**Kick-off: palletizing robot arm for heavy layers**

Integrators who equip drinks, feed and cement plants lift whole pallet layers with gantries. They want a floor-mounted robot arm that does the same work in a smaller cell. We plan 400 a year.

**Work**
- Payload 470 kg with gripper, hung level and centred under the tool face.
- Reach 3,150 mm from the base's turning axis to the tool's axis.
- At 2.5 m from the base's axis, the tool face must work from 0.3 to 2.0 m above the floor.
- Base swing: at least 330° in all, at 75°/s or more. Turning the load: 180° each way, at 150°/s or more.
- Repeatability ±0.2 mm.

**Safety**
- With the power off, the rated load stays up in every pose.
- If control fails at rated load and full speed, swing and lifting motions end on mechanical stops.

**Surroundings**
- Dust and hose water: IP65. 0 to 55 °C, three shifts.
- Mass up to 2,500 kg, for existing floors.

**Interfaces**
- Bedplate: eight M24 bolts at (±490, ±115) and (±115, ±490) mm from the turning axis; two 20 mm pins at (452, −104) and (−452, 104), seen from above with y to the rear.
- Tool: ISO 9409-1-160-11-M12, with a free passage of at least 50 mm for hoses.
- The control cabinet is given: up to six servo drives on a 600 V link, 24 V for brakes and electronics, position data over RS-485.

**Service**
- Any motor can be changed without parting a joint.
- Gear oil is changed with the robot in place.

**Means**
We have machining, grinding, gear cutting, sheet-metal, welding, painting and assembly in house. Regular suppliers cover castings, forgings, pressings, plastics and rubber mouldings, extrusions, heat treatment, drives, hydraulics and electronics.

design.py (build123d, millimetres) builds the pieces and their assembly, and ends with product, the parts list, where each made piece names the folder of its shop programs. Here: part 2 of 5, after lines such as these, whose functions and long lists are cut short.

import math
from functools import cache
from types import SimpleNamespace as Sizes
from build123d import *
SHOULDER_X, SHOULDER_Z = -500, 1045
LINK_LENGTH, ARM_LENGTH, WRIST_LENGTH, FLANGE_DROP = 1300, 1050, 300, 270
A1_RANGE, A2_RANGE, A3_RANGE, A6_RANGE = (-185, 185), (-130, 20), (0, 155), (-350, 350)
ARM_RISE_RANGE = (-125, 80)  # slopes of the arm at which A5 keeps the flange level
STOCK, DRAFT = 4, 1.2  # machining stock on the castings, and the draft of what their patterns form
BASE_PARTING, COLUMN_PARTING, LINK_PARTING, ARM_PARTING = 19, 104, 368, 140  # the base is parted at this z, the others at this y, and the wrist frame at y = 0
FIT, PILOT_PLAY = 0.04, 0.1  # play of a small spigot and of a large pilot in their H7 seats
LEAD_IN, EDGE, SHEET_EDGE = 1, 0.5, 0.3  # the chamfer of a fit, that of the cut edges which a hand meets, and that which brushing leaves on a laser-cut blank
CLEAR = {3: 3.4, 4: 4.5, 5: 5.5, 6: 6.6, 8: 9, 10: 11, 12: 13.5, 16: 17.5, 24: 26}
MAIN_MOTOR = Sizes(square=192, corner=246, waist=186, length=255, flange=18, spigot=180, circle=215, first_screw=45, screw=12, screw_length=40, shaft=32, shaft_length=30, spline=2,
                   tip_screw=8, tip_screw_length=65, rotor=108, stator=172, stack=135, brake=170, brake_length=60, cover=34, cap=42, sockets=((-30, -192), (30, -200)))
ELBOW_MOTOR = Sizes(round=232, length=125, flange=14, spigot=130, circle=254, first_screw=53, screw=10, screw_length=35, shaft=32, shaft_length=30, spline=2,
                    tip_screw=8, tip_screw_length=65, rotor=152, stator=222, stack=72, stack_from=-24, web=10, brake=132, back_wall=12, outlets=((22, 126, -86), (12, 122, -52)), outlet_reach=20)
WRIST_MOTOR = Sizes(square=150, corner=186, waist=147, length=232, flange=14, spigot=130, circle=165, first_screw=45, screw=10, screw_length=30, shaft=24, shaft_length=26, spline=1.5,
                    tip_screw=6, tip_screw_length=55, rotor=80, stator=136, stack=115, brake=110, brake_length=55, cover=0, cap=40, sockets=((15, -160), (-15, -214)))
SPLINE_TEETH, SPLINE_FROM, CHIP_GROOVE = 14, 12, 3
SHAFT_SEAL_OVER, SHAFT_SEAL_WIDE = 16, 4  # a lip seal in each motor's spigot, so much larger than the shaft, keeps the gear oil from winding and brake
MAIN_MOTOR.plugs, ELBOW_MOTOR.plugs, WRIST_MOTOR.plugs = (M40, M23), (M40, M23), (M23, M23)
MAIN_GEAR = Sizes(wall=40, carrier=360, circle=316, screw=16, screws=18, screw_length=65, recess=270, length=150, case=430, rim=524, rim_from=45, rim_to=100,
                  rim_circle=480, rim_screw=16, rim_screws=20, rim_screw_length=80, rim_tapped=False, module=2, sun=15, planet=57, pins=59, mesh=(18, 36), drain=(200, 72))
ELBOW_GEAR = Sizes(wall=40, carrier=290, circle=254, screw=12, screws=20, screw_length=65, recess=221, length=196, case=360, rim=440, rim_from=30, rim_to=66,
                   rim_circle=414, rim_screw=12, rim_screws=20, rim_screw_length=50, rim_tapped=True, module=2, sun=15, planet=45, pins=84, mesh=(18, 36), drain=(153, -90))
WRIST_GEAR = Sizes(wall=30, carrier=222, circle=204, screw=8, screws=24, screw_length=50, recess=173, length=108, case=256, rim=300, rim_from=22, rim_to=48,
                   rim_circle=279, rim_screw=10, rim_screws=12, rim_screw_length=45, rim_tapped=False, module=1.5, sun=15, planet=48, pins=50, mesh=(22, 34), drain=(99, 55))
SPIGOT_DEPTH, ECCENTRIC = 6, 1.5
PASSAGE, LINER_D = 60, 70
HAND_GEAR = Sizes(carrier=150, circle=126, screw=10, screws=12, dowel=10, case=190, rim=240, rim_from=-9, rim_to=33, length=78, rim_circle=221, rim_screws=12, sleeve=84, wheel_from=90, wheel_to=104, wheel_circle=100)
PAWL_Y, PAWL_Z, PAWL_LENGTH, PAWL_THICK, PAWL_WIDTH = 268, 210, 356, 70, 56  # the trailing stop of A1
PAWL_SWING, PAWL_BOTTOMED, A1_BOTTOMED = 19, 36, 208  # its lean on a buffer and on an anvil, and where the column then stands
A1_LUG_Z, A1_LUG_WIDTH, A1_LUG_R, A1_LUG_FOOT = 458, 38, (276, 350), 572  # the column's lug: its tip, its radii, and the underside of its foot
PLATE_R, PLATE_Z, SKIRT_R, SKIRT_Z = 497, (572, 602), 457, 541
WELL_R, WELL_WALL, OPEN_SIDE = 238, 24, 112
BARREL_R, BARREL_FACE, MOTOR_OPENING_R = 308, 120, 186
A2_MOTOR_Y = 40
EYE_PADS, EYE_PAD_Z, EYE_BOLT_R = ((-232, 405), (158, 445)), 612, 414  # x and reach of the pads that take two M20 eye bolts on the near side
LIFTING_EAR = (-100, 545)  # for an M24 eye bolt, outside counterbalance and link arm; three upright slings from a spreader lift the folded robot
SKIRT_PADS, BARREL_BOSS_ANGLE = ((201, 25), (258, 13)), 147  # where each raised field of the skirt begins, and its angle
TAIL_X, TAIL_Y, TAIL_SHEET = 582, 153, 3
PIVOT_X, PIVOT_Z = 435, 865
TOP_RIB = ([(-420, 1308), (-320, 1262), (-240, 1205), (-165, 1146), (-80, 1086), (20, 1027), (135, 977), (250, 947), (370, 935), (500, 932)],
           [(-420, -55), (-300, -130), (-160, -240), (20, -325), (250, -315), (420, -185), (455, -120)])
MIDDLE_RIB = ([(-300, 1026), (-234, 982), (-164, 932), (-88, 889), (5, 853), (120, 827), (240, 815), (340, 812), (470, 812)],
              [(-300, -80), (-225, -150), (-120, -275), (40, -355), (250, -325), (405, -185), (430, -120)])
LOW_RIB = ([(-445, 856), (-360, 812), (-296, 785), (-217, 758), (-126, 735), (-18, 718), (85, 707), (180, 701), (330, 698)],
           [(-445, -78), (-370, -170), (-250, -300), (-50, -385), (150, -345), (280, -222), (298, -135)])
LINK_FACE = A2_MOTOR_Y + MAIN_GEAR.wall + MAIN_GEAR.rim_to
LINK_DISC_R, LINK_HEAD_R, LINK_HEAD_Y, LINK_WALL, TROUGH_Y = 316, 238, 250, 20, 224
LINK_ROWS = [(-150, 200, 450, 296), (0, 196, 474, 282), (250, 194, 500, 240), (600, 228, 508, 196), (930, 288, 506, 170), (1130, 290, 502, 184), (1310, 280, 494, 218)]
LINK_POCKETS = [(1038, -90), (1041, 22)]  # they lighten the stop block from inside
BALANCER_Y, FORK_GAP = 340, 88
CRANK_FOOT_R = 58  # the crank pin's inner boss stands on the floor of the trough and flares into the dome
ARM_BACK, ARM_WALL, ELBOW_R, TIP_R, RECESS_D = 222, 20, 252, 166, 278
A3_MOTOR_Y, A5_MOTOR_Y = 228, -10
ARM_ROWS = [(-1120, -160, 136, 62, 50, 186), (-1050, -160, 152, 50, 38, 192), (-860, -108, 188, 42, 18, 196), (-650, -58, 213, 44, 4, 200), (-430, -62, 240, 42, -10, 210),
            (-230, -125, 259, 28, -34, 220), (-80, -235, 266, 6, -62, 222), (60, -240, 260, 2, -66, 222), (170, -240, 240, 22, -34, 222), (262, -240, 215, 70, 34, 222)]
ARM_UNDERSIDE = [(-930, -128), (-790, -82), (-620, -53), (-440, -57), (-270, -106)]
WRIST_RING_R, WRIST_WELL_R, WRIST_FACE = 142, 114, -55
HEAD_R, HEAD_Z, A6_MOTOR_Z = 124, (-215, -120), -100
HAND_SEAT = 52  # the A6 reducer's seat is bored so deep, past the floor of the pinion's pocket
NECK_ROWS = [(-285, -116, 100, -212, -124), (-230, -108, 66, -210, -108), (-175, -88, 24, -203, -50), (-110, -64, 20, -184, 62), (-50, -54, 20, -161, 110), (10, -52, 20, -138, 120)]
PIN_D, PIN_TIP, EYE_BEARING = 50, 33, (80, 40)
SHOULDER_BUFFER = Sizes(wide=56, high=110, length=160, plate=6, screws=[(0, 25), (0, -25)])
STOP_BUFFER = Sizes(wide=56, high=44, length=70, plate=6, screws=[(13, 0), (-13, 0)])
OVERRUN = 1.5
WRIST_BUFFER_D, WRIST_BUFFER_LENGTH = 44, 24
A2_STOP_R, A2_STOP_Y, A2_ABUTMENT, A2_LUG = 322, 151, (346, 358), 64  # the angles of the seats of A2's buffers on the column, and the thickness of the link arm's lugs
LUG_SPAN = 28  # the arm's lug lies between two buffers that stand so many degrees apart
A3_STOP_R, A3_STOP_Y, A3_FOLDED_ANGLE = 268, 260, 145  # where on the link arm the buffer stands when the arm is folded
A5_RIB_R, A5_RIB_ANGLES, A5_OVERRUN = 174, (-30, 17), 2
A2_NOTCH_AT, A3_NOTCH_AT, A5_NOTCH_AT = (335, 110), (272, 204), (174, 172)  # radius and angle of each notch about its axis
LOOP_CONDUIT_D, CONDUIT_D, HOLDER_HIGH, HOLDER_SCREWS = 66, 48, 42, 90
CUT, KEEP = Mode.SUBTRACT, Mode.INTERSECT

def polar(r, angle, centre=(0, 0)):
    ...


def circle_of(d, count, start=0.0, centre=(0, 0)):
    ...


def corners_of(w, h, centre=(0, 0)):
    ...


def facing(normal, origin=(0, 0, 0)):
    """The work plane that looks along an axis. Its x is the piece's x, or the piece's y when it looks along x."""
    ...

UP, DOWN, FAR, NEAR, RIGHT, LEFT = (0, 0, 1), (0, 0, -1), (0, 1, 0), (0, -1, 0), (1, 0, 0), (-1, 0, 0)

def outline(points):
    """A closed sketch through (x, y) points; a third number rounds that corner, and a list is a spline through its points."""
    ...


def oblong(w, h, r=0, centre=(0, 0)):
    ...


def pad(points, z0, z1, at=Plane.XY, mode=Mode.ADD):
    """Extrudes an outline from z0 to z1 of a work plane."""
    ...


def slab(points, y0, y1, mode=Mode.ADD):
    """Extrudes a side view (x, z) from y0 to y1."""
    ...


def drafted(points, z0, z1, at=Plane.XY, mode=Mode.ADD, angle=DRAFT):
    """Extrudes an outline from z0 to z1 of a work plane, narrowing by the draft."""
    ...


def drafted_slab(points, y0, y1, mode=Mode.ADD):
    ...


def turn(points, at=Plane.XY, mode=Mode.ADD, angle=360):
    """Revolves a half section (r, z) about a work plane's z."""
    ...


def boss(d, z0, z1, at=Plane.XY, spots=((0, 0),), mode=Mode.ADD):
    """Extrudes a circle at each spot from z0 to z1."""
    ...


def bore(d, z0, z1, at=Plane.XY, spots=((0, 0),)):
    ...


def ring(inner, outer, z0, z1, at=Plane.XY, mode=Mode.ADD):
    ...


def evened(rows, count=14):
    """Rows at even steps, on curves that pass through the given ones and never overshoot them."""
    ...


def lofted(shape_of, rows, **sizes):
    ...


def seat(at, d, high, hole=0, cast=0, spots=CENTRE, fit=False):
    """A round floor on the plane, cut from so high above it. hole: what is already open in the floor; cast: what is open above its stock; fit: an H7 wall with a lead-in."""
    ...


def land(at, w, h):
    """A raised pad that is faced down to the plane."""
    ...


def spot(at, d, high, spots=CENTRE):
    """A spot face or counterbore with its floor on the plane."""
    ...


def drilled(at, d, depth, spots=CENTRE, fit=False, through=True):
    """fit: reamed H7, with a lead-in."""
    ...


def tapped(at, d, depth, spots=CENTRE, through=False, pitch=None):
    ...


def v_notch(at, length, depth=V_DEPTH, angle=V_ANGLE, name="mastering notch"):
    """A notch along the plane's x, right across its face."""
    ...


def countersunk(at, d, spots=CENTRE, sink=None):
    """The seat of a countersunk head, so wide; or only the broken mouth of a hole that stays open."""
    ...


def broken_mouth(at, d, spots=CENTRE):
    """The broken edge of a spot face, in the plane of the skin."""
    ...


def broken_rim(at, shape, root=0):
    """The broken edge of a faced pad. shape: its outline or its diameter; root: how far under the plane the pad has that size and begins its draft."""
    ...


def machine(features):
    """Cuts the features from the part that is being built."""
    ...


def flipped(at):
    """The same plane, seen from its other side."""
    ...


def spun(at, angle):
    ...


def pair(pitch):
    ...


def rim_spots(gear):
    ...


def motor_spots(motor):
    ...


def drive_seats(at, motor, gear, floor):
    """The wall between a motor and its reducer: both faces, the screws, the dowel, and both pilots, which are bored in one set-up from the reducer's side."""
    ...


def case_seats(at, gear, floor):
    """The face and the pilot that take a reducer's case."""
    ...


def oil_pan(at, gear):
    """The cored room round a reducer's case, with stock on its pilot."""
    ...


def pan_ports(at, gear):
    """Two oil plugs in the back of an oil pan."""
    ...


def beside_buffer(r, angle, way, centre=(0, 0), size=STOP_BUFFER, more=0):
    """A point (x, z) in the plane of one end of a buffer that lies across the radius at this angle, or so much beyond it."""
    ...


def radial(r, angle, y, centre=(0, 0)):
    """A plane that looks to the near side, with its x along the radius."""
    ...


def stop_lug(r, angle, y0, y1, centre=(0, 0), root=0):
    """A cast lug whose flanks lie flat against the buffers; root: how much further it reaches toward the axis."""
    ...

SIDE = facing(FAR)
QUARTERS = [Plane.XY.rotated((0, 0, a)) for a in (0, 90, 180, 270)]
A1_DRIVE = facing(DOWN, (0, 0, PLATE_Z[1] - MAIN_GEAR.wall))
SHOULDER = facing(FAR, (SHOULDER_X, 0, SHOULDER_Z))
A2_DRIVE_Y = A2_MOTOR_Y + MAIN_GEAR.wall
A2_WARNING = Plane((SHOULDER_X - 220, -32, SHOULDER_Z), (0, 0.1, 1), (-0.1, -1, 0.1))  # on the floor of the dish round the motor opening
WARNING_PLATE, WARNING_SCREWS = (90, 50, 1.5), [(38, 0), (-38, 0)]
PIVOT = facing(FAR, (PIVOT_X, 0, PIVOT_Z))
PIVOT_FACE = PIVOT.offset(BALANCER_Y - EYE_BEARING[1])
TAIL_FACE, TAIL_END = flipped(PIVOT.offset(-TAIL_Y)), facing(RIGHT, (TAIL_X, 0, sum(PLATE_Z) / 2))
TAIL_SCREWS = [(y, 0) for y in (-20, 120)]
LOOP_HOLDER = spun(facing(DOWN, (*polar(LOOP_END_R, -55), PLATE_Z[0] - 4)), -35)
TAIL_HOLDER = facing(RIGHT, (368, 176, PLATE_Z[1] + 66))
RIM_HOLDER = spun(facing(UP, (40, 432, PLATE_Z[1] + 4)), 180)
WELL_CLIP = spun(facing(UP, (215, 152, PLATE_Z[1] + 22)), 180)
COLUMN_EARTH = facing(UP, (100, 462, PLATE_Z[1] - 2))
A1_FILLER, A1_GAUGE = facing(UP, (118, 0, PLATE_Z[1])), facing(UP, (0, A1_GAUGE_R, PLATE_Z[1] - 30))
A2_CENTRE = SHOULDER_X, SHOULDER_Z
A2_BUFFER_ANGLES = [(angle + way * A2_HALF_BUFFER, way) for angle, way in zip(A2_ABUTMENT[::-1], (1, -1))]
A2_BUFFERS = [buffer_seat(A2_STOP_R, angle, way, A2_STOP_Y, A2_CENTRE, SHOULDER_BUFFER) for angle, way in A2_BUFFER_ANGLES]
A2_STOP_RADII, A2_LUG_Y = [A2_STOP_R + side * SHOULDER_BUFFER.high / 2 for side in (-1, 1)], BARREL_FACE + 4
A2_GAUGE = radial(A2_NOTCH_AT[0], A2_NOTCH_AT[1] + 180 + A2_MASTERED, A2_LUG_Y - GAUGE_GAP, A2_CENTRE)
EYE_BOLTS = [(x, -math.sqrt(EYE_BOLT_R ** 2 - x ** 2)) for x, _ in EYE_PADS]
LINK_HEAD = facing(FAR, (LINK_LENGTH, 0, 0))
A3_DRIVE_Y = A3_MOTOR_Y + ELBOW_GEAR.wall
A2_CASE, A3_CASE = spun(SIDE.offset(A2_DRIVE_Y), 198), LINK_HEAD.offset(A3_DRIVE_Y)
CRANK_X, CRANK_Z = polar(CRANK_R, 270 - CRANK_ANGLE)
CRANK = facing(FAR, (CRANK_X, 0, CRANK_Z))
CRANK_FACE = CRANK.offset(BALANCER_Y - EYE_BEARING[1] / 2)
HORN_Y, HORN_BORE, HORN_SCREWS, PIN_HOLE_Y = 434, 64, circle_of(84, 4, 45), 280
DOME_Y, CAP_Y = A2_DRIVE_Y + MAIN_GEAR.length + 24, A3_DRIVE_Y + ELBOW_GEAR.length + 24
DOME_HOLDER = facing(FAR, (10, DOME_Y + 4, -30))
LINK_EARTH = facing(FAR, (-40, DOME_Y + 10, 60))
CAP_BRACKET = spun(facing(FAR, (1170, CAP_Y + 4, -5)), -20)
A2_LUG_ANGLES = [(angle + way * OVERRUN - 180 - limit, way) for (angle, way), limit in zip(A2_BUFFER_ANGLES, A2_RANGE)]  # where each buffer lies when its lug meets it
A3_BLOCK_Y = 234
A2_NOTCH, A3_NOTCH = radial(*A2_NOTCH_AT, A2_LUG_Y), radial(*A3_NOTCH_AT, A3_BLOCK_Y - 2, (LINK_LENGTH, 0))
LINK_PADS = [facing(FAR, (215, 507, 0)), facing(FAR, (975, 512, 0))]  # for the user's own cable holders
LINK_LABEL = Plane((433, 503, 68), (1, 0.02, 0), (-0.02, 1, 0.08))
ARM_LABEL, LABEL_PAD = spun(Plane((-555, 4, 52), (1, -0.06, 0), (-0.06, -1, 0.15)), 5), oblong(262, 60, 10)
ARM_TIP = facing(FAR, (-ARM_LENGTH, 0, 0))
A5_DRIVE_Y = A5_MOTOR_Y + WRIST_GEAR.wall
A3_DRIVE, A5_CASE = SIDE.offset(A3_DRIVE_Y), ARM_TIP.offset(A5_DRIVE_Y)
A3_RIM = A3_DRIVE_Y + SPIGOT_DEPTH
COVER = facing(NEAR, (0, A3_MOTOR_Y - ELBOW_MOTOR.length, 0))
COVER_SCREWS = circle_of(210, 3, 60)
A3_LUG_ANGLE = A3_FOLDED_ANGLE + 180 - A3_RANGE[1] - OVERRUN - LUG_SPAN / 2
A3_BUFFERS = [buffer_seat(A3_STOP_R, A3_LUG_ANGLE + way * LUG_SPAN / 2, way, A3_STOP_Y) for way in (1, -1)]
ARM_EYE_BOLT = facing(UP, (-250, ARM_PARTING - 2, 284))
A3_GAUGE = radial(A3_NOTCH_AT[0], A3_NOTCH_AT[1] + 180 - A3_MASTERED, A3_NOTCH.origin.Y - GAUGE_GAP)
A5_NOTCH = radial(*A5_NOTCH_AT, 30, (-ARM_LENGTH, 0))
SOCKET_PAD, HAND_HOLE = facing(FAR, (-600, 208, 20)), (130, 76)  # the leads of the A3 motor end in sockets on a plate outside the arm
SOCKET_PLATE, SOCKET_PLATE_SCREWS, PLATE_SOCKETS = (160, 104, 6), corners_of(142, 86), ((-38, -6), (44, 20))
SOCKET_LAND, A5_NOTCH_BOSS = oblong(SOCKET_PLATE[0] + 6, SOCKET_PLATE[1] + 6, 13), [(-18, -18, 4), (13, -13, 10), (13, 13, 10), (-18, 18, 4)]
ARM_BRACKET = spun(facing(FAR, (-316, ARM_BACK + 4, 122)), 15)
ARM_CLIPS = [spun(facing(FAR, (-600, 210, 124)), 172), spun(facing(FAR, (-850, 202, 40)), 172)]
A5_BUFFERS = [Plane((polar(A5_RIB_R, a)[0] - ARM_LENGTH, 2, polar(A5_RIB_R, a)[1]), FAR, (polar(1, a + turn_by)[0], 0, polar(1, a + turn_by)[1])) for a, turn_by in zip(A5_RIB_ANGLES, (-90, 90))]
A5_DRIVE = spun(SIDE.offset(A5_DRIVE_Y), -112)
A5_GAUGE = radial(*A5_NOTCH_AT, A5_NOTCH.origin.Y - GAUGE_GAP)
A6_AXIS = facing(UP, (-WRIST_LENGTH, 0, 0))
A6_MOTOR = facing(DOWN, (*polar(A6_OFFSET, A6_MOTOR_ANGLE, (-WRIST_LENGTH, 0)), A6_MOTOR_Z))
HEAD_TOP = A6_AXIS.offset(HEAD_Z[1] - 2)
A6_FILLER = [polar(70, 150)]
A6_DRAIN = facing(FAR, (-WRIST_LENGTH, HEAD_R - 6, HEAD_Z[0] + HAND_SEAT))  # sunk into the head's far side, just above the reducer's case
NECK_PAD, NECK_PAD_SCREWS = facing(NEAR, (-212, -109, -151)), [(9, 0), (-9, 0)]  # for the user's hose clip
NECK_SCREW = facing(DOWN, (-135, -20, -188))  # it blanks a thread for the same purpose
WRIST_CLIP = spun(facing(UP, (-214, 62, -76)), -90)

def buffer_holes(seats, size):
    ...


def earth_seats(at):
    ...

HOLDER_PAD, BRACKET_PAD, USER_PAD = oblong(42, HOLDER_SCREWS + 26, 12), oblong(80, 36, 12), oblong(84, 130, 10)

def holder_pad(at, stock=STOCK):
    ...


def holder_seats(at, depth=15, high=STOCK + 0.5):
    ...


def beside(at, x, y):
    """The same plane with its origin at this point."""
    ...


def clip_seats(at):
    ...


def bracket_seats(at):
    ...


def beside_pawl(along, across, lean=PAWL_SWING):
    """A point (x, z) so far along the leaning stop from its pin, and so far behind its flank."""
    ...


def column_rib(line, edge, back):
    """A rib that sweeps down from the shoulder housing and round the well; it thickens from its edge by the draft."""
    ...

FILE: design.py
@cache
def column_casting():
    low, top = PLATE_Z
    under = A1_DRIVE.origin.Z
    rim = Plane((SHOULDER_X, -88, SHOULDER_Z), z_dir=(-0.18, -1, 0.16))
    collar = Plane((SHOULDER_X, -54, SHOULDER_Z), z_dir=(-0.1, -1, 0.1))
    with BuildPart() as dish:  # the shallow dish round the motor opening
        turn([(0, -200), (258, -200), (254, 20), (0, 20)], SHOULDER)
        split(bisect_by=collar, keep=Keep.TOP)
    with BuildPart() as chamber:  # the A2 motor's room behind it
        turn([(0, -150), (258, -150), (272, A2_MOTOR_Y + 8), (264, A2_MOTOR_Y + 16), (196, A2_MOTOR_Y + 16), (172, A2_MOTOR_Y - STOCK), (0, A2_MOTOR_Y - STOCK)], SHOULDER)
        split(bisect_by=collar.offset(-16), keep=Keep.BOTTOM)
        boss(2 * MOTOR_OPENING_R, -150, 0, SHOULDER)
        boss(MAIN_MOTOR.spigot - 2 * STOCK, 0, 100, SHOULDER)
        pad(oblong(76, 96, 30, (-10, 925)), -330, -170, facing(RIGHT))  # the way of its cables
    with BuildPart() as barrel:
        turn([(0, -200), [(268, -200), (281, -90), (299, 10), (BARREL_R, BARREL_FACE - 6)], (BARREL_R - 5, BARREL_FACE), (0, BARREL_FACE)], SHOULDER)
        split(bisect_by=rim, keep=Keep.BOTTOM)
        add(dish.part, mode=CUT)
        fillet([e for e in barrel.edges() if all(abs(rim.to_local_coords(e @ t).Z) < 0.01 for t in (0, 0.3, 0.6))], 5)
    with BuildPart() as well:
        turn([(WELL_R - 10, top - 5), (WELL_R + 70, top - 5), (WELL_R + 70, top - 1), (WELL_R + WELL_WALL, top + 3, 36), (WELL_R + WELL_WALL, 1300), (WELL_R - 10, 1300)], QUARTERS[1])
        add([pad([(side * x, y) for x, y in ((WELL_R - 30, -8), (WELL_R + WELL_WALL - 0.5, -8), (WELL_R + WELL_WALL + 2, OPEN_SIDE), (WELL_R - 30, OPEN_SIDE))], top - 4, 1290, mode=Mode.PRIVATE) for side in (1, -1)])
        slab([TOP_RIB[0], (500, 500), (-420, 500)], -400, OPEN_SIDE - 2, KEEP)
    with BuildPart() as shaft:  # the room of the A1 motor
        boss(2 * WELL_R, top, 1400, QUARTERS[1])
        bore(2 * BARREL_R - 24, -300, 300, SHOULDER)
    with BuildPart() as neck:  # neck and front gusset under the shoulder housing
        drafted_slab([(-635, 802), (-344, top - 18), (-284, top - 18), (-605, 828)], 80, -320)
        pad([(-630, -45), (-505, -125, 200), (-340, -290), (-300, -290), (-300, 90), (-630, 90)], 500, 900, mode=KEEP)
        drafted_slab([(-640, 800), (-640, 778), (-560, 742, 60), (-488, 688, 40), (-478, top - 9), (-215, top - 9), (-215, 960)], OPEN_SIDE - 6, 66)
        drafted_slab([(-523, 728), (-425, 672), (-425, 687), (-522, 764, 24), (-425, 782), (-425, 790), (-523, 790)], 70, -112)  # the blend between gusset and housing
    with BuildPart() as lug:  # it meets the trailing stop; its outer corners are bevelled to lie flat on the bottomed stop
        root = A1_LUG_WIDTH / 2 + (A1_LUG_FOOT - A1_LUG_Z) * math.tan(math.radians(PAWL_SWING))
        flank = [(A1_LUG_WIDTH / 2, A1_LUG_Z), (root, A1_LUG_FOOT)]
        pad(flank + [(-y, z) for y, z in flank[::-1]], -A1_LUG_R[1], -A1_LUG_R[0], facing(RIGHT))
        for side in (1, -1):
            (x, z), (dx, dz) = beside_pawl(0, -PAWL_WIDTH, PAWL_BOTTOMED), polar(1, -PAWL_BOTTOMED)
            split(bisect_by=Plane(Rot(0, 0, side * A1_BOTTOMED - 90) * Plane((side * x, 0, z), FAR, (side * dx, 0, dz)).location), keep=Keep.BOTTOM)
        pad([(-root - 20, A1_LUG_FOOT), (root + 20, A1_LUG_FOOT), (root + 90, low + 12), (-root - 90, low + 12)], -A1_LUG_R[1] - 10, -226, facing(RIGHT))
    with BuildPart() as abutment:  # between the two buffers of A2, with a gusset to the shoulder housing that leaves the tools a way to the A1 motor's face
        slab([beside_buffer(r, angle, -way, A2_CENTRE, SHOULDER_BUFFER) for angle, way in A2_BUFFER_ANGLES for r in A2_STOP_RADII[::way]], 10, LINK_FACE - 3)
        inner, outer = A2_STOP_RADII
        turn([(inner, BARREL_FACE - 14), (BARREL_R - 20, BARREL_FACE - 14), (BARREL_R - 20, 48), (outer + 14, BARREL_FACE + 48), (outer + 14, LINK_FACE), (inner, LINK_FACE)], spun(SHOULDER, 180), KEEP)
    with BuildPart() as tail:
        pad(oblong(TAIL_X + STOCK - 440, 2 * TAIL_Y, 6, ((TAIL_X + STOCK + 440) / 2, 0)), low + 1, top - 1)
        pad(oblong(2 * TAIL_Y, 60, 2, (0, low + 31)), 400, 600, facing(RIGHT), KEEP)  # rounds its lower edges
    with BuildPart() as column:
        turn([(0, under - STOCK), (170, under - STOCK), (176, under - SPIGOT_DEPTH), (224, under - SPIGOT_DEPTH), (240, low + 8), (428, low + 8), (432, low + 4), (433, SKIRT_Z + 2), (435, SKIRT_Z),
              (SKIRT_R - 2.5, SKIRT_Z), (SKIRT_R - 1, SKIRT_Z + 1.5), (SKIRT_R, low, 4), (PLATE_R, low, 8), (PLATE_R, top, 12), (0, top)])
        add(tail.part)
        add([pad(oblong(66, 2 * reach, 8, (x, 0)), top - 5, EYE_PAD_Z, mode=Mode.PRIVATE) for x, reach in EYE_PADS])
        pad([(LIFTING_EAR[0] + x, LIFTING_EAR[1] + y, r) for x, y, r in ((-95, -105, 0), (85, -75, 0), (22, 32, 30), (-22, 32, 30))], low + 2, EYE_PAD_Z)
        for p in EYE_BOLTS:  # under the ribs no chamfer mill reaches the edge of a seat: its spot facer runs out into a cast groove
            turn([(21, 1), (25, -3), (29, 1)], facing(UP, (*p, EYE_PAD_Z)), CUT)
        add(lug.part)
        for start, angle in SKIRT_PADS:
            turn(oblong(10, low + 2 - SKIRT_Z, 2, (SKIRT_R, (low + SKIRT_Z) / 2 + 3)), spun(Plane.XY, start), angle=angle)
        for at in (LOOP_HOLDER, RIM_HOLDER):
            holder_pad(at)
        pad(oblong(46, 136, 6, (0, -8)), -24, 0, TAIL_HOLDER)
        pad(oblong(200, 12, 5, (360, -TAIL_Y - TAIL_SHEET - 9)), top - 8, top + 8)  # the ledge along the foot of the tail cheek
        add([well.part, barrel.part, neck.part, column_rib(*TOP_RIB, OPEN_SIDE), column_rib(*MIDDLE_RIB, OPEN_SIDE - 4), column_rib(*LOW_RIB, OPEN_SIDE - 20)])
        turn([(0, -TAIL_Y - STOCK), (44.5, -TAIL_Y - STOCK), (49.5, COLUMN_PARTING), (45.5, PIVOT_FACE.origin.Y + STOCK), (0, PIVOT_FACE.origin.Y + STOCK)], PIVOT)
        drafted_slab([(392, 807), (424, 807), (435, 938), (399, 938)], OPEN_SIDE - 10, -140)
        drafted_slab([(214, top - 6), (302, top - 6), (302, 700, 60), (424, 806), (438, 930), (214, 950)], OPEN_SIDE - 5, 70)  # the buttress and the knee of the pivot
        pad([(320, OPEN_SIDE - 12), (412, OPEN_SIDE - 12), (412, 240), (398, 240)], PIVOT_Z - 4, PIVOT_Z + 30)
        add([shaft.part, chamber.part], mode=CUT)
        slab([(184, top - 5), (240, top - 5), (240, top + 130), (184, top + 3)], 76, OPEN_SIDE - 4)  # the toe of the buttress
        bore(PIN_D - 2 * STOCK, 34 - TAIL_Y, 320, PIVOT)
        boss(52, -28, STOCK, WELL_CLIP, [(0, -10)])
        turn([(0, top - 2), (173, top - 2), (171, top + STOCK), (0, top + STOCK)])
        turn([(0, STOCK), (170, STOCK), (176, SPIGOT_DEPTH), (264, SPIGOT_DEPTH), (270, SPIGOT_DEPTH + 6), (272, 50), (0, 50)], SHOULDER.offset(A2_DRIVE_Y), CUT)
        add(abutment.part)
        for y in (BARREL_FACE - 2, A2_GAUGE.origin.Y - 2):  # the ear of A2's gauge cartridge
            drafted([(-36, -28), (15, -14, 12), (15, 14, 12), (-36, 28)], A2_GAUGE.origin.Y - COLUMN_PARTING, A2_GAUGE.origin.Y - y, A2_GAUGE)
        boss(34, -46, -18, SHOULDER, [(0, -243)])
        turn([(0, 22), (19, 22, 16), (21, BARREL_FACE - 8), (0, BARREL_FACE - 8)], facing(FAR, SHOULDER.from_local_coords(polar(BARREL_R - 20, -BARREL_BOSS_ANGLE))))
        bore(MAIN_MOTOR.spigot - 2 * STOCK, 500, 700)
        pad([(312, 90, 20), (312, -135, 20), (TAIL_X + 5, -135), (TAIL_X + 5, -65), (428, -65, 10), (428, 90, 20)], 530, top + 8, mode=CUT)  # the L-shaped cable slot
    return column.part


EYE_BOLT_SEATS = spot(facing(UP, (0, 0, EYE_PAD_Z - 2)), 50, 2.5, [LIFTING_EAR, *EYE_BOLTS[::-1]])
COLUMN_CUTS = [*drive_seats(A1_DRIVE, MAIN_MOTOR, MAIN_GEAR, 346), *drive_seats(SHOULDER.offset(A2_DRIVE_Y), MAIN_MOTOR, MAIN_GEAR, 362),
               *holder_seats(LOOP_HOLDER, high=28), *holder_seats(TAIL_HOLDER)[1:], *holder_seats(RIM_HOLDER), *clip_seats(WELL_CLIP),
               tapped(A1_FILLER, 18, MAIN_GEAR.wall, through=True), spot(A1_GAUGE, 36, 31), tapped(A1_GAUGE, 12, 16, through=True),
               *buffer_holes(A2_BUFFERS, SHOULDER_BUFFER), spot(A2_GAUGE, 24, 2.5), tapped(A2_GAUGE, 12, 16, through=True), *earth_seats(COLUMN_EARTH),
               tapped(EYE_BOLT_SEATS.at, 20, 30, EYE_BOLTS, True), tapped(EYE_BOLT_SEATS.at, 24, 36, [LIFTING_EAR], True),
               seat(PIVOT_FACE, 100, STOCK + 0.5, 40), seat(PIVOT_FACE.offset(-82), PIN_D, 82, 40, fit=True),
               seat(TAIL_FACE, 94, STOCK + 0.5), tapped(TAIL_FACE, 12, 24), land(TAIL_END, 2 * TAIL_Y, 28), tapped(TAIL_END, 8, 16, TAIL_SCREWS),
               broken_rim(PIVOT_FACE, 91), broken_rim(RIM_HOLDER, HOLDER_PAD, 14), broken_mouth(COLUMN_EARTH.offset(2), 22), broken_mouth(A1_GAUGE.offset(30), 36), broken_mouth(A2_GAUGE.offset(2), 24),
               v_notch(spun(facing(DOWN, (TAIL_X + 1, 0, PLATE_Z[0] + 1)), 90), 2 * TAIL_Y + 4, EDGE + 1, 90, "break the tail's edge"),
               countersunk(EYE_BOLT_SEATS.at, 20, EYE_BOLTS), countersunk(EYE_BOLT_SEATS.at, 24, [LIFTING_EAR]), countersunk(facing(DOWN, (*LIFTING_EAR, PLATE_Z[0] + 2)), 24),
               countersunk(flipped(A2_GAUGE.offset(-16)), 12), broken_mouth(EYE_BOLT_SEATS.at.offset(2), EYE_BOLT_SEATS.d, [LIFTING_EAR])]


COLUMN_JIG = [tapped(A2_WARNING, 4, 9, WARNING_SCREWS)]


def make_rotating_column():
    with BuildPart() as column:
        add(column_casting())
        machine([*COLUMN_CUTS, *COLUMN_JIG, EYE_BOLT_SEATS])
    return column.part


# ================================================================ link arm
def link_section(inner, outer, half, wall=0):
    """Round toward the column; a broad face between two bevels on the outside."""
    inner, outer, half = inner + wall, outer - 1.3 * wall, half - wall
    shoulder, edge = (inner + f * (outer - inner) for f in (0.15, 0.68))
    wide = min(LINK_PARTING - 1.5, edge - 12)
    return [[(wide, -half - 1), (shoulder, 1 - half), (inner, -0.62 * half)],
            [(inner, 0), (inner, 0.62 * half), (shoulder, half - 1)],
            [(wide, half + 1), (edge, half - 0.5), (edge + 8, 0.93 * half)],
            [(outer - 14, 0.6 * half), (outer + 5, 0.48 * half), (outer + 5, -0.48 * half)],
            [(outer - 14, -0.6 * half), (edge + 8, -0.93 * half), (edge, 0.5 - half)]]


A2_LUGS = [[(*beside_buffer(r, angle, way, size=SHOULDER_BUFFER, more=more), 4) for r, more in ((A2_STOP_RADII[0] - 8, 0), (A2_STOP_RADII[1] - 2, 0), (A2_STOP_RADII[1] - 28, A2_LUG), (A2_STOP_RADII[0] - 34, A2_LUG))]
           for angle, way in A2_LUG_ANGLES]


@cache
def link_casting():
    rows = evened(LINK_ROWS)
    flange, rim, pan, elbow = A3_DRIVE_Y + ELBOW_GEAR.rim_to, ELBOW_GEAR.rim / 2, ELBOW_GEAR.case / 2 + 15, (LINK_LENGTH, 0)
    with BuildPart() as lugs:  # they meet the buffers of A2, and lean on the disc's rim
        inner, outer = A2_STOP_RADII
        for lug in A2_LUGS:
            slab(lug, A2_LUG_Y - STOCK, 280)
        turn([(inner - 10, 100), (outer + 16, 100), (outer + 16, LINK_FACE - 8), (LINK_DISC_R - 6, 262), (LINK_DISC_R - 6, LINK_FACE + 10), (inner - 10, LINK_FACE + 10)], spun(SIDE, 180), KEEP)
    with BuildPart() as link:
        add(lofted(link_section, rows))
        add(lofted(link_section, [[rows[0][0] - 1, *rows[0][1:]], *rows[1:-1]], wall=LINK_WALL), mode=CUT)
        # the arch and the horn at the shoulder, and the gap in which the rod swings
        slab([(-200, 330), (-200, -330), (150, -330), (150, -300), (CRANK_X - 76, CRANK_Z - 72, 66), (CRANK_X - 70, CRANK_Z + 50, 62), (85, -60, 150), (85, 190, 120), (-10, 330)], 150, 560, CUT)
        slab([(-200, -110), (30, -110, 40), (70, -215, 60), (230, -330), (-200, -330)], BALANCER_Y - FORK_GAP / 2, BALANCER_Y + FORK_GAP / 2, CUT)
        turn([(0, BALANCER_Y + FORK_GAP / 2 - 2), (72, BALANCER_Y + FORK_GAP / 2 - 2, 4), (70, HORN_Y + STOCK, 10), (0, HORN_Y + STOCK)], CRANK)
        turn([(0, TROUGH_Y - 2), (CRANK_FOOT_R, TROUGH_Y - 2), (CRANK_FOOT_R - 1, DOME_Y), (47, DOME_Y + 12, 10), (46, 310, 4), (31, 312),
              (30, BALANCER_Y - EYE_BEARING[1] / 2 + STOCK), (0, BALANCER_Y - EYE_BEARING[1] / 2 + STOCK)], CRANK)
        turn([(0, LINK_FACE - STOCK), (262, LINK_FACE - STOCK), (266, LINK_FACE + 2), (LINK_DISC_R, LINK_FACE + 2, 6), (LINK_DISC_R - 2, 290, 8), (LINK_DISC_R - 19, 290, 6),
              (LINK_DISC_R - 28, TROUGH_Y, 14), (240, TROUGH_Y, 6), (234, DOME_Y, 18), (0, DOME_Y)], SIDE)
        add(lugs.part)
        # the head at the elbow, with its slanted mouth
        turn([(0, LINK_HEAD_Y), (LINK_HEAD_R - 1, LINK_HEAD_Y, 6), (LINK_HEAD_R + 2, LINK_PARTING - 1), (LINK_HEAD_R - 3, 478), (0, 478)], LINK_HEAD)
        pad([(1040, 522), (1330, 425, 300), (1540, 385), (1540, 560), (1040, 560)], -300, 300, mode=CUT)
        pad([(560, 40), (470, 110), (376, 205, 60), (376, 260), (560, 260)], 1215, 1560, facing(RIGHT), CUT)
        turn([(0, flange + 28), (rim + 2, flange + 28, 3), (rim + 4, 560), (0, 560)], LINK_HEAD, CUT)
        pad(oblong(104, 190, 40, (422, 0)), 1020, 1115, facing(RIGHT), CUT)
        bore(230, 440, 560, SIDE, [(1146, 0)])
        turn([(0, flange + 10), (pan, flange + 10), (pan - 1.5, CAP_Y - 8, 10), (pan - 20, CAP_Y - 8), (pan - 23, CAP_Y, 3), (62, CAP_Y), (56, CAP_Y + 10, 5), (0, CAP_Y + 10)], LINK_HEAD)
        # stop block of A3, boss of the mastering notch, and the two lugs above the shoulder
        drafted_slab([beside_buffer(LINK_HEAD_R - 10, A3_FOLDED_ANGLE, 1, elbow), (*beside_buffer(A3_STOP_R + 44, A3_FOLDED_ANGLE, 1, elbow), 6), (1000, 100), (935, 92, 8), (935, 62, 8), (1015, 56, 8), (1015, -8, 8), (935, -14, 8), (935, -44, 8), (1075, -56), (1070, 40)], 345, A3_BLOCK_Y)
        turn([(0, -STOCK), (25, -STOCK), (28, 112), (0, 112)], flipped(A3_NOTCH))
        drafted_slab([polar(r, angle, elbow) for r, angle in ((LINK_HEAD_R - 6, 116), (A3_STOP_R + 26, 153), (LINK_HEAD_R - 6, 156))], LINK_PARTING - 2, 296)  # the stop block's gusset
        stop_lug(A3_STOP_R, A3_LUG_ANGLE + 180 + A3_RANGE[0] - OVERRUN - LUG_SPAN, A3_BLOCK_Y, 330, elbow, root=16)  # for the stretched arm
        add([drafted_slab(oblong(110, 34, 10, (352, z)), y + 28, y, Mode.PRIVATE) for z, y in ((96, 194), (-42, 186))])
        add([drafted(USER_PAD, -18, STOCK, at, Mode.PRIVATE) for at in LINK_PADS])
        drafted(LABEL_PAD, -10, 4, LINK_LABEL, angle=15)
        holder_pad(DOME_HOLDER, 0)
        boss(20, -14, 2, LINK_EARTH)
        pad(BRACKET_PAD, -14, STOCK, CAP_BRACKET)
        turn([(0, -330), [(1, -330), (46, -170), (58, 0), (46, 170), (1, 330)], (0, 330)], facing(RIGHT, (600, 555, 0)), CUT)  # the flute along the outside
        bore(48, 190, 270, SIDE, [(528, -14)])
        bore(28, 256, 350, SIDE, LINK_POCKETS)
        turn([(0, PIN_HOLE_Y), (PIN_D / 2 - 3, PIN_HOLE_Y), (PIN_D / 2 - 3, BALANCER_Y), (HORN_BORE / 2 - STOCK, BALANCER_Y), (HORN_BORE / 2 - STOCK, 470), (0, 470)], CRANK, CUT)
        turn([(0, 230), (rim + 6, 230), (rim + 4, flange - STOCK), (0, flange - STOCK)], LINK_HEAD, CUT)
        oil_pan(A2_CASE, MAIN_GEAR)
        oil_pan(A3_CASE, ELBOW_GEAR)
    return link.part


A2_LUG_ENDS = [radial(0, 0, A2_LUG_Y, beside_buffer(A2_STOP_R - 18, angle, way, size=SHOULDER_BUFFER, more=A2_LUG / 2)) for angle, way in A2_LUG_ANGLES]
A3_SCREW_FACE = A3_CASE.offset(ELBOW_GEAR.rim_to + 26)
LINK_CUTS = [*case_seats(A2_CASE, MAIN_GEAR, 534), *case_seats(A3_CASE, ELBOW_GEAR, ELBOW_GEAR.rim + 6), spot(A3_SCREW_FACE, 20, 3, rim_spots(ELBOW_GEAR)),
             *pan_ports(A2_CASE, MAIN_GEAR), *pan_ports(A3_CASE, ELBOW_GEAR),
             *(seat(at, 150, STOCK + 0.5) for at in A2_LUG_ENDS), v_notch(A2_NOTCH, 150), seat(A3_NOTCH, 56, STOCK + 0.5), v_notch(A3_NOTCH, 60),
             seat(CRANK.offset(HORN_Y), 108, 27, 54), seat(CRANK.offset(HORN_Y - 55), HORN_BORE, 55, 54, fit=True), seat(CRANK_FACE, HORN_BORE - 1, STOCK + 0.5, PIN_D - 6),
             tapped(CRANK.offset(HORN_Y), 8, 16, HORN_SCREWS),
             *holder_seats(DOME_HOLDER, 13)[1:], *bracket_seats(CAP_BRACKET), broken_rim(CAP_BRACKET, BRACKET_PAD), *earth_seats(LINK_EARTH),
             *(f for at in LINK_PADS for f in (land(at, 84, 128), broken_rim(at, USER_PAD, 18), tapped(at, 8, 12, pair(HOLDER_SCREWS)), countersunk(at, 8, pair(HOLDER_SCREWS)))),
             *(broken_rim(Plane.XZ.offset(-A2_LUG_Y), lug) for lug in A2_LUGS), broken_rim(A3_NOTCH, 50), broken_rim(LINK_EARTH, 20)]
PIN_TIP_SEAT = seat(CRANK_FACE.offset(-PIN_TIP - 3), PIN_D, PIN_TIP + 3, PIN_D - 6)  # bored H7; the lead-in is on the pin
LINK_DRAINS = [drilled(facing(NEAR, (0, LINK_FACE - STOCK, 0)), 9, 50, [polar(272, a) for a in (90, 150, 195)]),
               drilled(flipped(A3_CASE.offset(ELBOW_GEAR.rim_to - STOCK)), 9, 34, [polar(ELBOW_GEAR.rim_circle / 2, a) for a in (-90, 0, 90)])]  # of the two troughs
DRAIN_MOUTHS = [countersunk(facing(way, (x, y, z)), 9) for way, y in ((NEAR, LINK_FACE + 2), (FAR, TROUGH_Y)) for x, z in LINK_DRAINS[0].spots] + [countersunk(A3_SCREW_FACE.offset(2), 9, LINK_DRAINS[1].spots)]


def make_link_arm():
    with BuildPart() as link:
        add(link_casting())
        machine([*LINK_CUTS, PIN_TIP_SEAT, *LINK_DRAINS, *DRAIN_MOUTHS])
    return link.part


# ================================================================ arm
def arm_section(low, top, crease, belly, back, wall=0):
    """A crease along the underside, a belly above it, and a face that leans back to the round top."""
    low, top, crease, belly, back = low + (1.4 * wall or -14), top - wall, crease + 0.5 * wall, belly + wall, back - wall
    high, wide = top - low, back - belly
    return [[(crease, low), (belly - 0.75 * (crease - belly), low + 0.17 * high), (belly + 0.04 * wide, low + 0.6 * high), (belly + 0.2 * wide, top - 2)],
            [(ARM_PARTING, top), (back, top - 1.5)], [(back, top - 0.22 * high)], [(back, low - 1)], [(ARM_PARTING, low - 3)]]

@cache
def arm_casting():
    rows = evened(ARM_ROWS, 18)
    mouth = Plane((0, -22, 4), z_dir=(0.03, -1, 0.19))
    sleeve, cover = RECESS_D / 2, COVER.origin.Y
    with BuildPart() as room:
        add(lofted(arm_section, rows[1:], wall=ARM_WALL))
        slab([(-1030, 300), (-1030, -130), (-930, -106), (-880, -92), (-330, -150), (-330, -100), (-100, -218, 200), (230, -218, 228), (230, 242, 228), (-100, 242), (-100, 300)], -100, 300, KEEP)
        turn([(0, -100), (sleeve + 22, -100), (sleeve + 20, cover + 8, 6), (0, cover + 8)], SIDE, CUT)
        turn([(0, -ARM_WALL), (178, -ARM_WALL), (250, 16), (250, 60), (0, 60)], mouth, CUT)
        turn([(0, 0), (172, 0), (170, 96), (152, 108), (146, 200), (0, 200)], spun(ARM_TIP, 180), CUT)

    def side_view(y):
        """The outline shrinks by the draft to both sides of the parting."""
        less = abs(y - ARM_PARTING) * math.tan(math.radians(DRAFT)) - 2
        heel, crown, tip = polar(ELBOW_R - less, 232, (0, 12)), polar(ELBOW_R - less, 80, (0, 12)), TIP_R - 6 - less
        with BuildSketch(Plane.XZ.offset(-y)) as sketch:
            with BuildLine():
                Spline((-ARM_LENGTH, -tip), *((x, z + 1.3 * less) for x, z in ARM_UNDERSIDE), heel, tangents=[(1, 0.05), polar(1, 322)])
                ThreePointArc(heel, (ELBOW_R - less, 12), crown)
                Polyline(crown, polar(300, 170, crown), (-ARM_LENGTH, 300), (-ARM_LENGTH, tip))
                ThreePointArc((-ARM_LENGTH, tip), (-ARM_LENGTH - tip, 0), (-ARM_LENGTH, -tip))
            make_face()
        return sketch.sketch.face()

    side_views = [side_view(y) for y in (-150, ARM_PARTING + 0.5, 300)]
    with BuildPart() as arm:
        add(lofted(arm_section, rows))
        loft(side_views, ruled=True, mode=KEEP)
        # the ring round the elbow's recess, and the hubs of both reducers
        turn([(0, 0), (166, 0, 8), (176, -12, 20), (205, -40), (0, -40)], mouth)
        turn([(0, 0), (170, 0), (230, 30), (0, 30)], mouth, CUT)
        turn([(0, 40), (TIP_R - 1, 40, 4), (TIP_R + 1, ARM_PARTING - 1), (TIP_R, 158, 24), (110, 184, 30), (0, 184)], ARM_TIP)
        turn([(0, 210), (177, 210), (176, ARM_BACK + 2), (164, ARM_BACK + 4, 8), (162, A3_RIM + STOCK, 3), (137, A3_RIM + STOCK), (135, A3_DRIVE_Y + STOCK), (0, A3_DRIVE_Y + STOCK)], SIDE)
        # lugs and bosses
        drafted(LABEL_PAD, -10, 4, ARM_LABEL, angle=15)
        turn([(0, -84), (30, -84), (25, 0, 5), (0, 0)], ARM_EYE_BOLT)
        slab([(30, 200), (52, 280, 28), (104, 292, 6), (112, 200)], 44, 84)
        pad([(-34, 60), (-26, -26, 22), (26, -26, 22), (20, 70)], -18, STOCK, spun(A3_GAUGE, 84))
        pad(BRACKET_PAD, -20, STOCK, ARM_BRACKET)
        add([turn([(0, -24), (27, -24), (26, STOCK), (0, STOCK)], at.shift_origin(at.from_local_coords((0, -10))), Mode.PRIVATE) for at in ARM_CLIPS])
        turn([(0, -50), (158, -50), (152, A5_DRIVE_Y + WRIST_GEAR.rim_to - STOCK), (0, A5_DRIVE_Y + WRIST_GEAR.rim_to - STOCK)], ARM_TIP, CUT)
        turn([(A5_RIB_R - 15, -20, 4), (A5_RIB_R + 14, -20, 4), (A5_RIB_R + 17, 70), (A5_RIB_R - 17, 70)], spun(ARM_TIP, -A5_RIB_ANGLES[1]), angle=A5_RIB_ANGLES[1] - A5_RIB_ANGLES[0])
        drafted(A5_NOTCH_BOSS, A5_NOTCH.origin.Y - ARM_PARTING, STOCK, A5_NOTCH)
        drafted(SOCKET_LAND, -16, STOCK, SOCKET_PAD)
        add(room.part, mode=CUT)
        stop_lug(A3_STOP_R, A3_LUG_ANGLE, ARM_BACK - ARM_WALL + 6, A3_STOP_Y + STOP_BUFFER.wide / 2)
        turn([(0, -100), (sleeve + 4, -100), (sleeve + 2, cover - 22), (sleeve - STOCK, cover - 16), (sleeve - STOCK, cover + 2), (sleeve + 2, cover + 6), (sleeve + 2, A3_MOTOR_Y - STOCK),
              (ELBOW_MOTOR.spigot / 2 - STOCK, A3_MOTOR_Y - STOCK), (ELBOW_MOTOR.spigot / 2 - STOCK, 300), (0, 300)], SIDE, CUT)
        oil_pan(A5_CASE, WRIST_GEAR)
        # the core hole on the near side; the hollow behind A5 and the way of the A3 cables on the far side
        turn([(0, -20), (52, -20), (29, 42), (29, 110), (0, 110)], facing(FAR, (-816, 0, 46)), CUT)
        loft([ARM_TIP.offset(y) * outline(oblong(w, h, h / 2 - 1, (6, 0))) for y, w, h in ((152, 228, 216), (200, 268, 256))], mode=CUT)
        pad(oblong(*HAND_HOLE, 24), -36, 20, SOCKET_PAD, CUT)
    return arm.part


ARM_CUTS = [seat(SIDE.offset(A3_RIM), 328, STOCK + 0.5, 256), seat(COVER.offset(-10), RECESS_D, 32, RECESS_D - 2 * STOCK, RECESS_D - 2 * STOCK),
            *drive_seats(A3_DRIVE, ELBOW_MOTOR, ELBOW_GEAR, RECESS_D - 1), *case_seats(A5_CASE, WRIST_GEAR, 303), *pan_ports(A5_CASE, WRIST_GEAR),
            spot(A3_GAUGE, 28, STOCK + 0.5), tapped(A3_GAUGE, 12, 18, through=True), seat(A5_NOTCH, 50, STOCK + 0.5), v_notch(A5_NOTCH, 44),
            *bracket_seats(ARM_BRACKET), *clip_seats(ARM_CLIPS[0]), *clip_seats(ARM_CLIPS[1]), land(SOCKET_PAD, SOCKET_PLATE[0] + 2, SOCKET_PLATE[1] + 2), tapped(SOCKET_PAD, 6, 14, SOCKET_PLATE_SCREWS),
            broken_rim(SOCKET_PAD, SOCKET_LAND, 16), *(broken_rim(beside(at, 0, -10), 52) for at in ARM_CLIPS)]
ARM_JIG = [*(tapped(at, 8, 18) for at in A5_BUFFERS), *buffer_holes(A3_BUFFERS, STOP_BUFFER), tapped(ARM_EYE_BOLT, 16, 30), countersunk(ARM_EYE_BOLT, 16), countersunk(flipped(A3_GAUGE.offset(-18)), 12)]
ARM_DRAIN = drilled(facing(FAR, (-798, 198, 46)), 9, 24)


def make_arm():
    with BuildPart() as arm:
        add(arm_casting())
        machine([*ARM_CUTS, *ARM_JIG, ARM_DRAIN])
    return arm.part


# ================================================================ wrist frame
def neck_section(near, far, low, top, r=16):
    a, b = (abs(y) * math.tan(math.radians(DRAFT)) for y in (near, far))
    return [[(near, low + a + r)], [(near, top - a - r), (near, top - a)], [(near + r, top - a)], [(0, top)], [(far - r, top - b), (far, top - b)],
            [(far, top - b - r)], [(far, low + b + r), (far, low + b)], [(far - r, low + b)], [(0, low)], [(near + r, low + a), (near, low + a)]]


def struck_face(end, r, more=0):
    """A point (x, z) in the plane where a wrist buffer ends when A5 has overrun this end of its range, or so much short of it."""
    way = (1, -1)[end]
    angle = A5_RIB_ANGLES[1 - end] - ARM_RISE_RANGE[end] + way * A5_OVERRUN
    return polar(way * (WRIST_BUFFER_LENGTH - more), angle + 90, polar(r, angle))


@cache
def wrist_casting():
    outer = A5_RIB_R + WRIST_BUFFER_D / 2
    with BuildPart() as pocket:  # in the far side of the neck
        slab([(-225, -190, 10), (-170, -182, 60), (-122, -166, 8), (-98, -94, 30), (-136, -22, 8), (-178, -82, 40), (-225, -128, 10)], -100, 90)
        pad([(-235, -90), (-175, -68, 100), (-110, -45, 100), (-40, -33), (-40, 60), (-235, 60)], -220, 0, mode=KEEP)
        bore(2 * HEAD_R - 12, -230, 10, spun(A6_AXIS, 180))
    with BuildPart() as wrist:
        turn([(0, WRIST_FACE), (WRIST_RING_R - 4, WRIST_FACE, 14), (WRIST_RING_R, 1), (WRIST_RING_R - 0.6, A5_DRIVE_Y + SPIGOT_DEPTH, 4), (0, A5_DRIVE_Y + SPIGOT_DEPTH)], SIDE)
        add(lofted(neck_section, evened(NECK_ROWS, 10)))
        turn([(0, HEAD_Z[0] - STOCK), (HEAD_R, HEAD_Z[0] - STOCK), (HEAD_R - 2, HEAD_Z[1], 14), (0, HEAD_Z[1])], spun(A6_AXIS, 140))
        loft([flipped(A6_MOTOR).offset(z) * outline(oblong(w, w, r, (0, y))) for z, w, r, y in ((STOCK, 152, 16, 0), (-28, 150, 24, 0), (-66, 126, 48, 4), (-98, 80, 36, 30))])
        for y in (-20, 24):  # the lug that meets the upper buffer and holds the gauge cartridge
            drafted_slab([struck_face(0, WRIST_RING_R - 14), (*struck_face(0, outer + 2), 4), (*polar(outer + 4, A5_NOTCH_AT[1]), 60), (-184, -72), (-150, -60)], -0.5, y)
        # the lower buffer enters a bay behind the neck's near side, and meets its end squarely
        drafted_slab([(*struck_face(1, WRIST_RING_R + 3, -1), 3), struck_face(1, outer + 40, -1), struck_face(1, outer + 40, 120), struck_face(1, WRIST_RING_R + 3, 120)], 30, -25, CUT)
        add(pocket.part, mode=CUT)
        pad(oblong(36, 24, 8), -20, 0, NECK_PAD)
        boss(46, -50, STOCK, WRIST_CLIP, [(0, -12)])
        hole = WRIST_MOTOR.spigot / 2 - STOCK
        turn([(0, -100), (WRIST_WELL_R + 3, -100), (WRIST_WELL_R, A5_MOTOR_Y - STOCK), (hole, A5_MOTOR_Y - STOCK), (hole, A5_DRIVE_Y + STOCK), (101, A5_DRIVE_Y + STOCK), (107, 28), (0, 28)], SIDE, CUT)
        turn([(0, HEAD_Z[0] - 10), (91, HEAD_Z[0] - 10), (90, HEAD_Z[1] - 16, 3), (52, HEAD_Z[1] - 16), (50, HEAD_Z[1] - 20), (31, HEAD_Z[1] - 20), (31, -80), (0, -80)], A6_AXIS, CUT)
        turn([(0, -10), (60, -10), (59, 28, 20), (40, 66, 6), (14, 67), (12, 72), (0, 72)], A6_MOTOR, CUT)
    return wrist.part


HEAD_FACE = flipped(A6_AXIS.offset(HEAD_Z[0]))
WRIST_CUTS = [*drive_seats(A5_DRIVE, WRIST_MOTOR, WRIST_GEAR, 2 * WRIST_WELL_R - 1),
              seat(HEAD_FACE, 2 * HEAD_R + 6, STOCK + 0.5, 176), seat(HEAD_FACE.offset(-HAND_SEAT), HAND_GEAR.case, HAND_SEAT, 176, 176, fit=True), seat(HEAD_FACE.offset(-79), 104, STOCK + 0.5, 60),
              seat(HEAD_FACE.offset(-89), 90, 10, 60, fit=True), seat(HEAD_FACE.offset(-104), LINER_D + 2, 16, 60), tapped(HEAD_FACE, 8, 22, rim_spots(HAND_GEAR)),
              seat(flipped(A6_MOTOR), 216, STOCK + 0.5, 116), seat(flipped(A6_MOTOR).offset(-5), WRIST_MOTOR.spigot, 5, 116, fit=True), tapped(flipped(A6_MOTOR), 10, 19, motor_spots(WRIST_MOTOR)),
              spot(HEAD_TOP, 28, 3, A6_FILLER), tapped(HEAD_TOP, 18, 14, A6_FILLER, True), *clip_seats(WRIST_CLIP), tapped(NECK_PAD, 5, 8, NECK_PAD_SCREWS),
              spot(A6_DRAIN, 28, 6), tapped(A6_DRAIN, 18, 14), drilled(A6_DRAIN, 14, 29), broken_mouth(A6_DRAIN.offset(5), 29),
              spot(NECK_SCREW, 22, 9), tapped(NECK_SCREW, 10, 22, through=True), spot(A5_GAUGE, 28, 29), tapped(A5_GAUGE, 12, 16, through=True),
              broken_rim(HEAD_FACE, 2 * HEAD_R), broken_rim(flipped(A6_MOTOR), oblong(152, 152, 17)), broken_rim(beside(WRIST_CLIP, 0, -12), 46), broken_mouth(HEAD_TOP.offset(2), 28, A6_FILLER),
              broken_mouth(A5_GAUGE.offset(28), 28), countersunk(flipped(A5_GAUGE.offset(-16)), 12), countersunk(NECK_PAD, 5, NECK_PAD_SCREWS)]


def make_wrist_frame():
    with BuildPart() as wrist:
        add(wrist_casting())
        machine(WRIST_CUTS)
    return wrist.part


# ================================================================ servo motors (bought)
def octagon(flats, diagonal, r=0):
    a, b = flats / 2, diagonal / math.sqrt(2) - flats / 2
    return [(*p, r) for p in ((a, b), (b, a), (-b, a), (-a, b), (-a, -b), (-b, -a), (b, -a), (a, -b))]


def motor_zones(motor):
    """Where the stack begins and ends, and where the brake and the resolver end."""
    front = -motor.flange - 4
    back = front - motor.stack
    return front, back, back - motor.brake_length, 8 - motor.length


def spline(motor, root, tip, play):
    """The teeth of a DIN 5480 shaft between two diameters; the involutes are drawn straight"""
    middle = motor.shaft / 2 - 0.55 * motor.spline
    half = lambda r: math.degrees((math.pi * middle / SPLINE_TEETH / 2 + play / 2 - (r - middle) * math.tan(math.pi / 6)) / r)
    return [polar(d / 2, 360 * k / SPLINE_TEETH + side * half(d / 2)) for k in range(SPLINE_TEETH) for d, side in ((root, -1), (tip, -1), (tip, 1), (root, 1))]


def motor_spigot(motor):
    """The spigot, the seat of the shaft seal, the groove of its O-ring and the screw holes."""
    r = (motor.spigot - PILOT_PLAY) / 2
    turn([(0, 0), (r, 0), (r, 3), (r - 1, 4), (0, 4)])
    bore(motor.shaft + SHAFT_SEAL_OVER, 0, SHAFT_SEAL_WIDE)
    ring(motor.spigot + 2, motor.spigot + 9, -2, 0.5, mode=CUT)
    bore(CLEAR[motor.screw], -motor.flange - 1, 1, spots=motor_spots(motor))


def shaft_end(motor):
    """The front journal, the ground pilot on which the seal runs, the spline and the thread of the pinion's screw."""
    r = motor.shaft / 2
    turn([(0, SPLINE_FROM - 1), (r - 0.01, SPLINE_FROM - 1), (r - 0.01, -1), (r + 1.5, -1), (r + 1.5, -motor.flange - 0.1), (0, -motor.flange - 0.1)])
    pad(spline(motor, motor.shaft - 2.2 * motor.spline, motor.shaft - 0.2 * motor.spline, -FIT), SPLINE_FROM - 1, motor.shaft_length)
    bore(motor.tip_screw, motor.shaft_length - 24, motor.shaft_length + 1)


def make_motor_case(motor):
    _, _, brake, resolver = motor_zones(motor)
    a, notch = motor.square / 2, motor.waist / math.sqrt(8)
    with BuildPart() as case:
        pad(octagon(motor.square, motor.corner, 6), -motor.flange, 0)
        if motor.cover:
            quarter = ((a, -notch, 3), (a, notch, 3), (notch, notch, 10))
            pad([(*polar(math.hypot(x, y), math.degrees(math.atan2(y, x)) + k), r) for k in (0, 90, 180, 270) for x, y, r in quarter], motor.cover - motor.length, -motor.flange)
            pad(octagon(motor.square - 22, motor.square - 8, 8), -motor.length, motor.cover - motor.length)
        else:
            pad(octagon(motor.square, motor.waist, 4), -motor.length, -motor.flange)
            bore(20, 36 - motor.length, -motor.flange, spots=circle_of(motor.waist + 16, 4, 45))  # the flutes behind the screws, and the holes for a lifting clamp
            add([boss(12, motor.waist / 2 - 6, motor.waist, Plane((0, 0, 24 - motor.length), z_dir=(*way, 0)), mode=Mode.PRIVATE) for way in circle_of(2, 4, 45)], mode=CUT)
        chamfer(case.edges().group_by(Axis.Z)[0], 3)
        motor_spigot(motor)
        # the cap over the shaft's rear end, the seams of front shield and brake housing, and the heads of the rear cover's screws
        turn([(0, -motor.length), (motor.cap / 2, -motor.length), (motor.cap / 2 - 2, -motor.length - 15, 6), (0, -motor.length - 15)])
        seam = outline(oblong(300, 300)) - outline(octagon(motor.square - 2, motor.corner if motor.cover else motor.waist - 2))
        for share in (0.2, 0.55):
            extrude(Plane.XY.offset(-share * motor.length) * seam, 1.5, mode=CUT)
        heads = [*corners_of(2 * a - 14, 2 * notch - 14), *corners_of(2 * notch - 14, 2 * a - 14)] if motor.cover else circle_of(motor.waist - 22, 4, 45)
        boss(8.5, motor.cover - motor.length - 3, motor.cover - motor.length + 1, spots=heads)
        for size, at in zip(motor.plugs, motor.sockets):
            bore(size.stud, a - 6, a + 1, facing(RIGHT), [at])
        race = motor.shaft / 2 + 16
        turn([(0, 5), (motor.shaft / 2 + 2, 5), (motor.shaft / 2 + 2, -1), (race, -1), (race, -motor.flange - 1), (motor.stator / 2, -motor.flange - 1), (motor.stator / 2, brake),
              (race, brake), (race, resolver), (0, resolver)], mode=CUT)
    return case.part


def make_motor_stator(motor):
    front, back, _, _ = motor_zones(motor)
    inner, outer = motor.rotor / 2 + 0.8, motor.stator / 2
    with BuildPart() as stator:
        turn([(inner, front), (inner + 2, front), (inner + 2, front + 2.5, 2), (outer - 3, front + 2.5, 2), (outer - 3, front), (outer, front), (outer, back), (inner, back)])
    return stator.part


def make_motor_rotor(motor):
    front, back, _, resolver = motor_zones(motor)
    journal = motor.shaft / 2 + 1.5
    with BuildPart() as rotor:
        turn([(0, -motor.flange - 0.1), (journal + 3, -motor.flange - 0.1), (journal + 3, front),
              (motor.rotor / 2, front), (motor.rotor / 2, back), (journal + 3, back), (journal + 3, back - 2), (journal, back - 2), (journal, resolver + 1), (0, resolver + 1)])
        shaft_end(motor)
    return rotor.part


def ball_bearing(bore_d, outer_d, z0, z1):
    """Both rings and the row of balls between them."""
    a, b, mid = bore_d / 2, outer_d / 2, (z0 + z1) / 2
    wall, ball = 0.28 * (b - a), 0.25 * (z1 - z0)
    turn([(a, z0), (a + wall, z0), (a + wall, mid - ball), (b - wall, mid - ball), (b - wall, z0), (b, z0), (b, z1), (b - wall, z1), (b - wall, mid + ball), (a + wall, mid + ball), (a + wall, z1), (a, z1)])


def make_motor_bearing(motor):
    with BuildPart() as bearing:
        ball_bearing(motor.shaft + 3 + FIT, motor.shaft + 32, 1 - motor.flange, 0)
    return bearing.part


def make_motor_seal(motor):
    return make_lip_seal(motor.shaft, motor.shaft + SHAFT_SEAL_OVER, SHAFT_SEAL_WIDE)


def make_motor_brake(motor):
    """Spring-applied brake; its hub carries the rear bearing."""
    _, back, brake, _ = motor_zones(motor)
    race, r, z = motor.shaft / 2 + 16, motor.brake / 2, back - 2.1
    with BuildPart() as body:
        turn([(race, z), (r, z), (r, z - 4), (r - 6, z - 4), (r - 6, z - 7), (r, z - 7), (r, brake), (race - 6, brake), (race - 6, z + 1 - motor.flange), (race, z + 1 - motor.flange)])
    return body.part


def make_motor_resolver(motor):
    _, _, brake, resolver = motor_zones(motor)
    with BuildPart() as body:
        ring(motor.shaft + 4, motor.shaft + 32, max(resolver, brake - 24), brake)
    return body.part


# The flat motor of A3 has the main motor's iron and copper on a larger diameter; its brake and resolver lie inside the cup of its rotor.
# Its heat goes through its whole front into the aluminium arm, and through its back into the elbow cover.
FLAT_WEB, FLAT_FLOOR, FLAT_RACE = ELBOW_MOTOR.stack_from - ELBOW_MOTOR.web, ELBOW_MOTOR.back_wall - ELBOW_MOTOR.length, ELBOW_MOTOR.shaft / 2 + 16
FLAT_RESOLVER, COVER_THREAD = 18, 10


def make_flat_motor_case():
    m = ELBOW_MOTOR
    with BuildPart() as case:
        turn([(0, 0), (m.round / 2, 0), (m.round / 2, -m.length, 3), (0, -m.length)])
        add([pad(oblong(30, 20, 6, (m.circle / 2 - 5, 0)), -m.flange, 0, spun(at, m.first_screw), Mode.PRIVATE) for at in QUARTERS])
        for d, r, z in m.outlets:  # the glands of its two leads lie along its top, so that they pass the recess
            pad([(-r - d / 2, d / 2 - z, d / 2 - 1), (-r - d / 2, -d / 2 - z, d / 2 - 1), (-100, -d / 2 - z), (-100, d / 2 - z)], -m.outlet_reach, m.outlet_reach, facing(LEFT))
        motor_spigot(m)
        turn([(0, 5), (m.shaft / 2 + 2, 5), (m.shaft / 2 + 2, -1), (FLAT_RACE, -1), (FLAT_RACE, -m.flange - 1), (FLAT_RACE + 8, -m.flange - 1), (m.rotor / 2, -8), (m.stator / 2, -8),
              (m.stator / 2, FLAT_FLOOR), (0, FLAT_FLOOR)], mode=CUT)
        bore(5, -m.length - 1, COVER_THREAD - m.length, spots=[(x, -y) for x, y in COVER_SCREWS])
    return case.part


def make_flat_motor_stator():
    m = ELBOW_MOTOR
    with BuildPart() as stator:
        ring(m.rotor + 1.6, m.stator, m.stack_from - m.stack, m.stack_from)
        turn(oblong(24, m.stack + 26, 8, (m.rotor / 2 + 16, m.stack_from - m.stack / 2)))  # the winding
    return stator.part
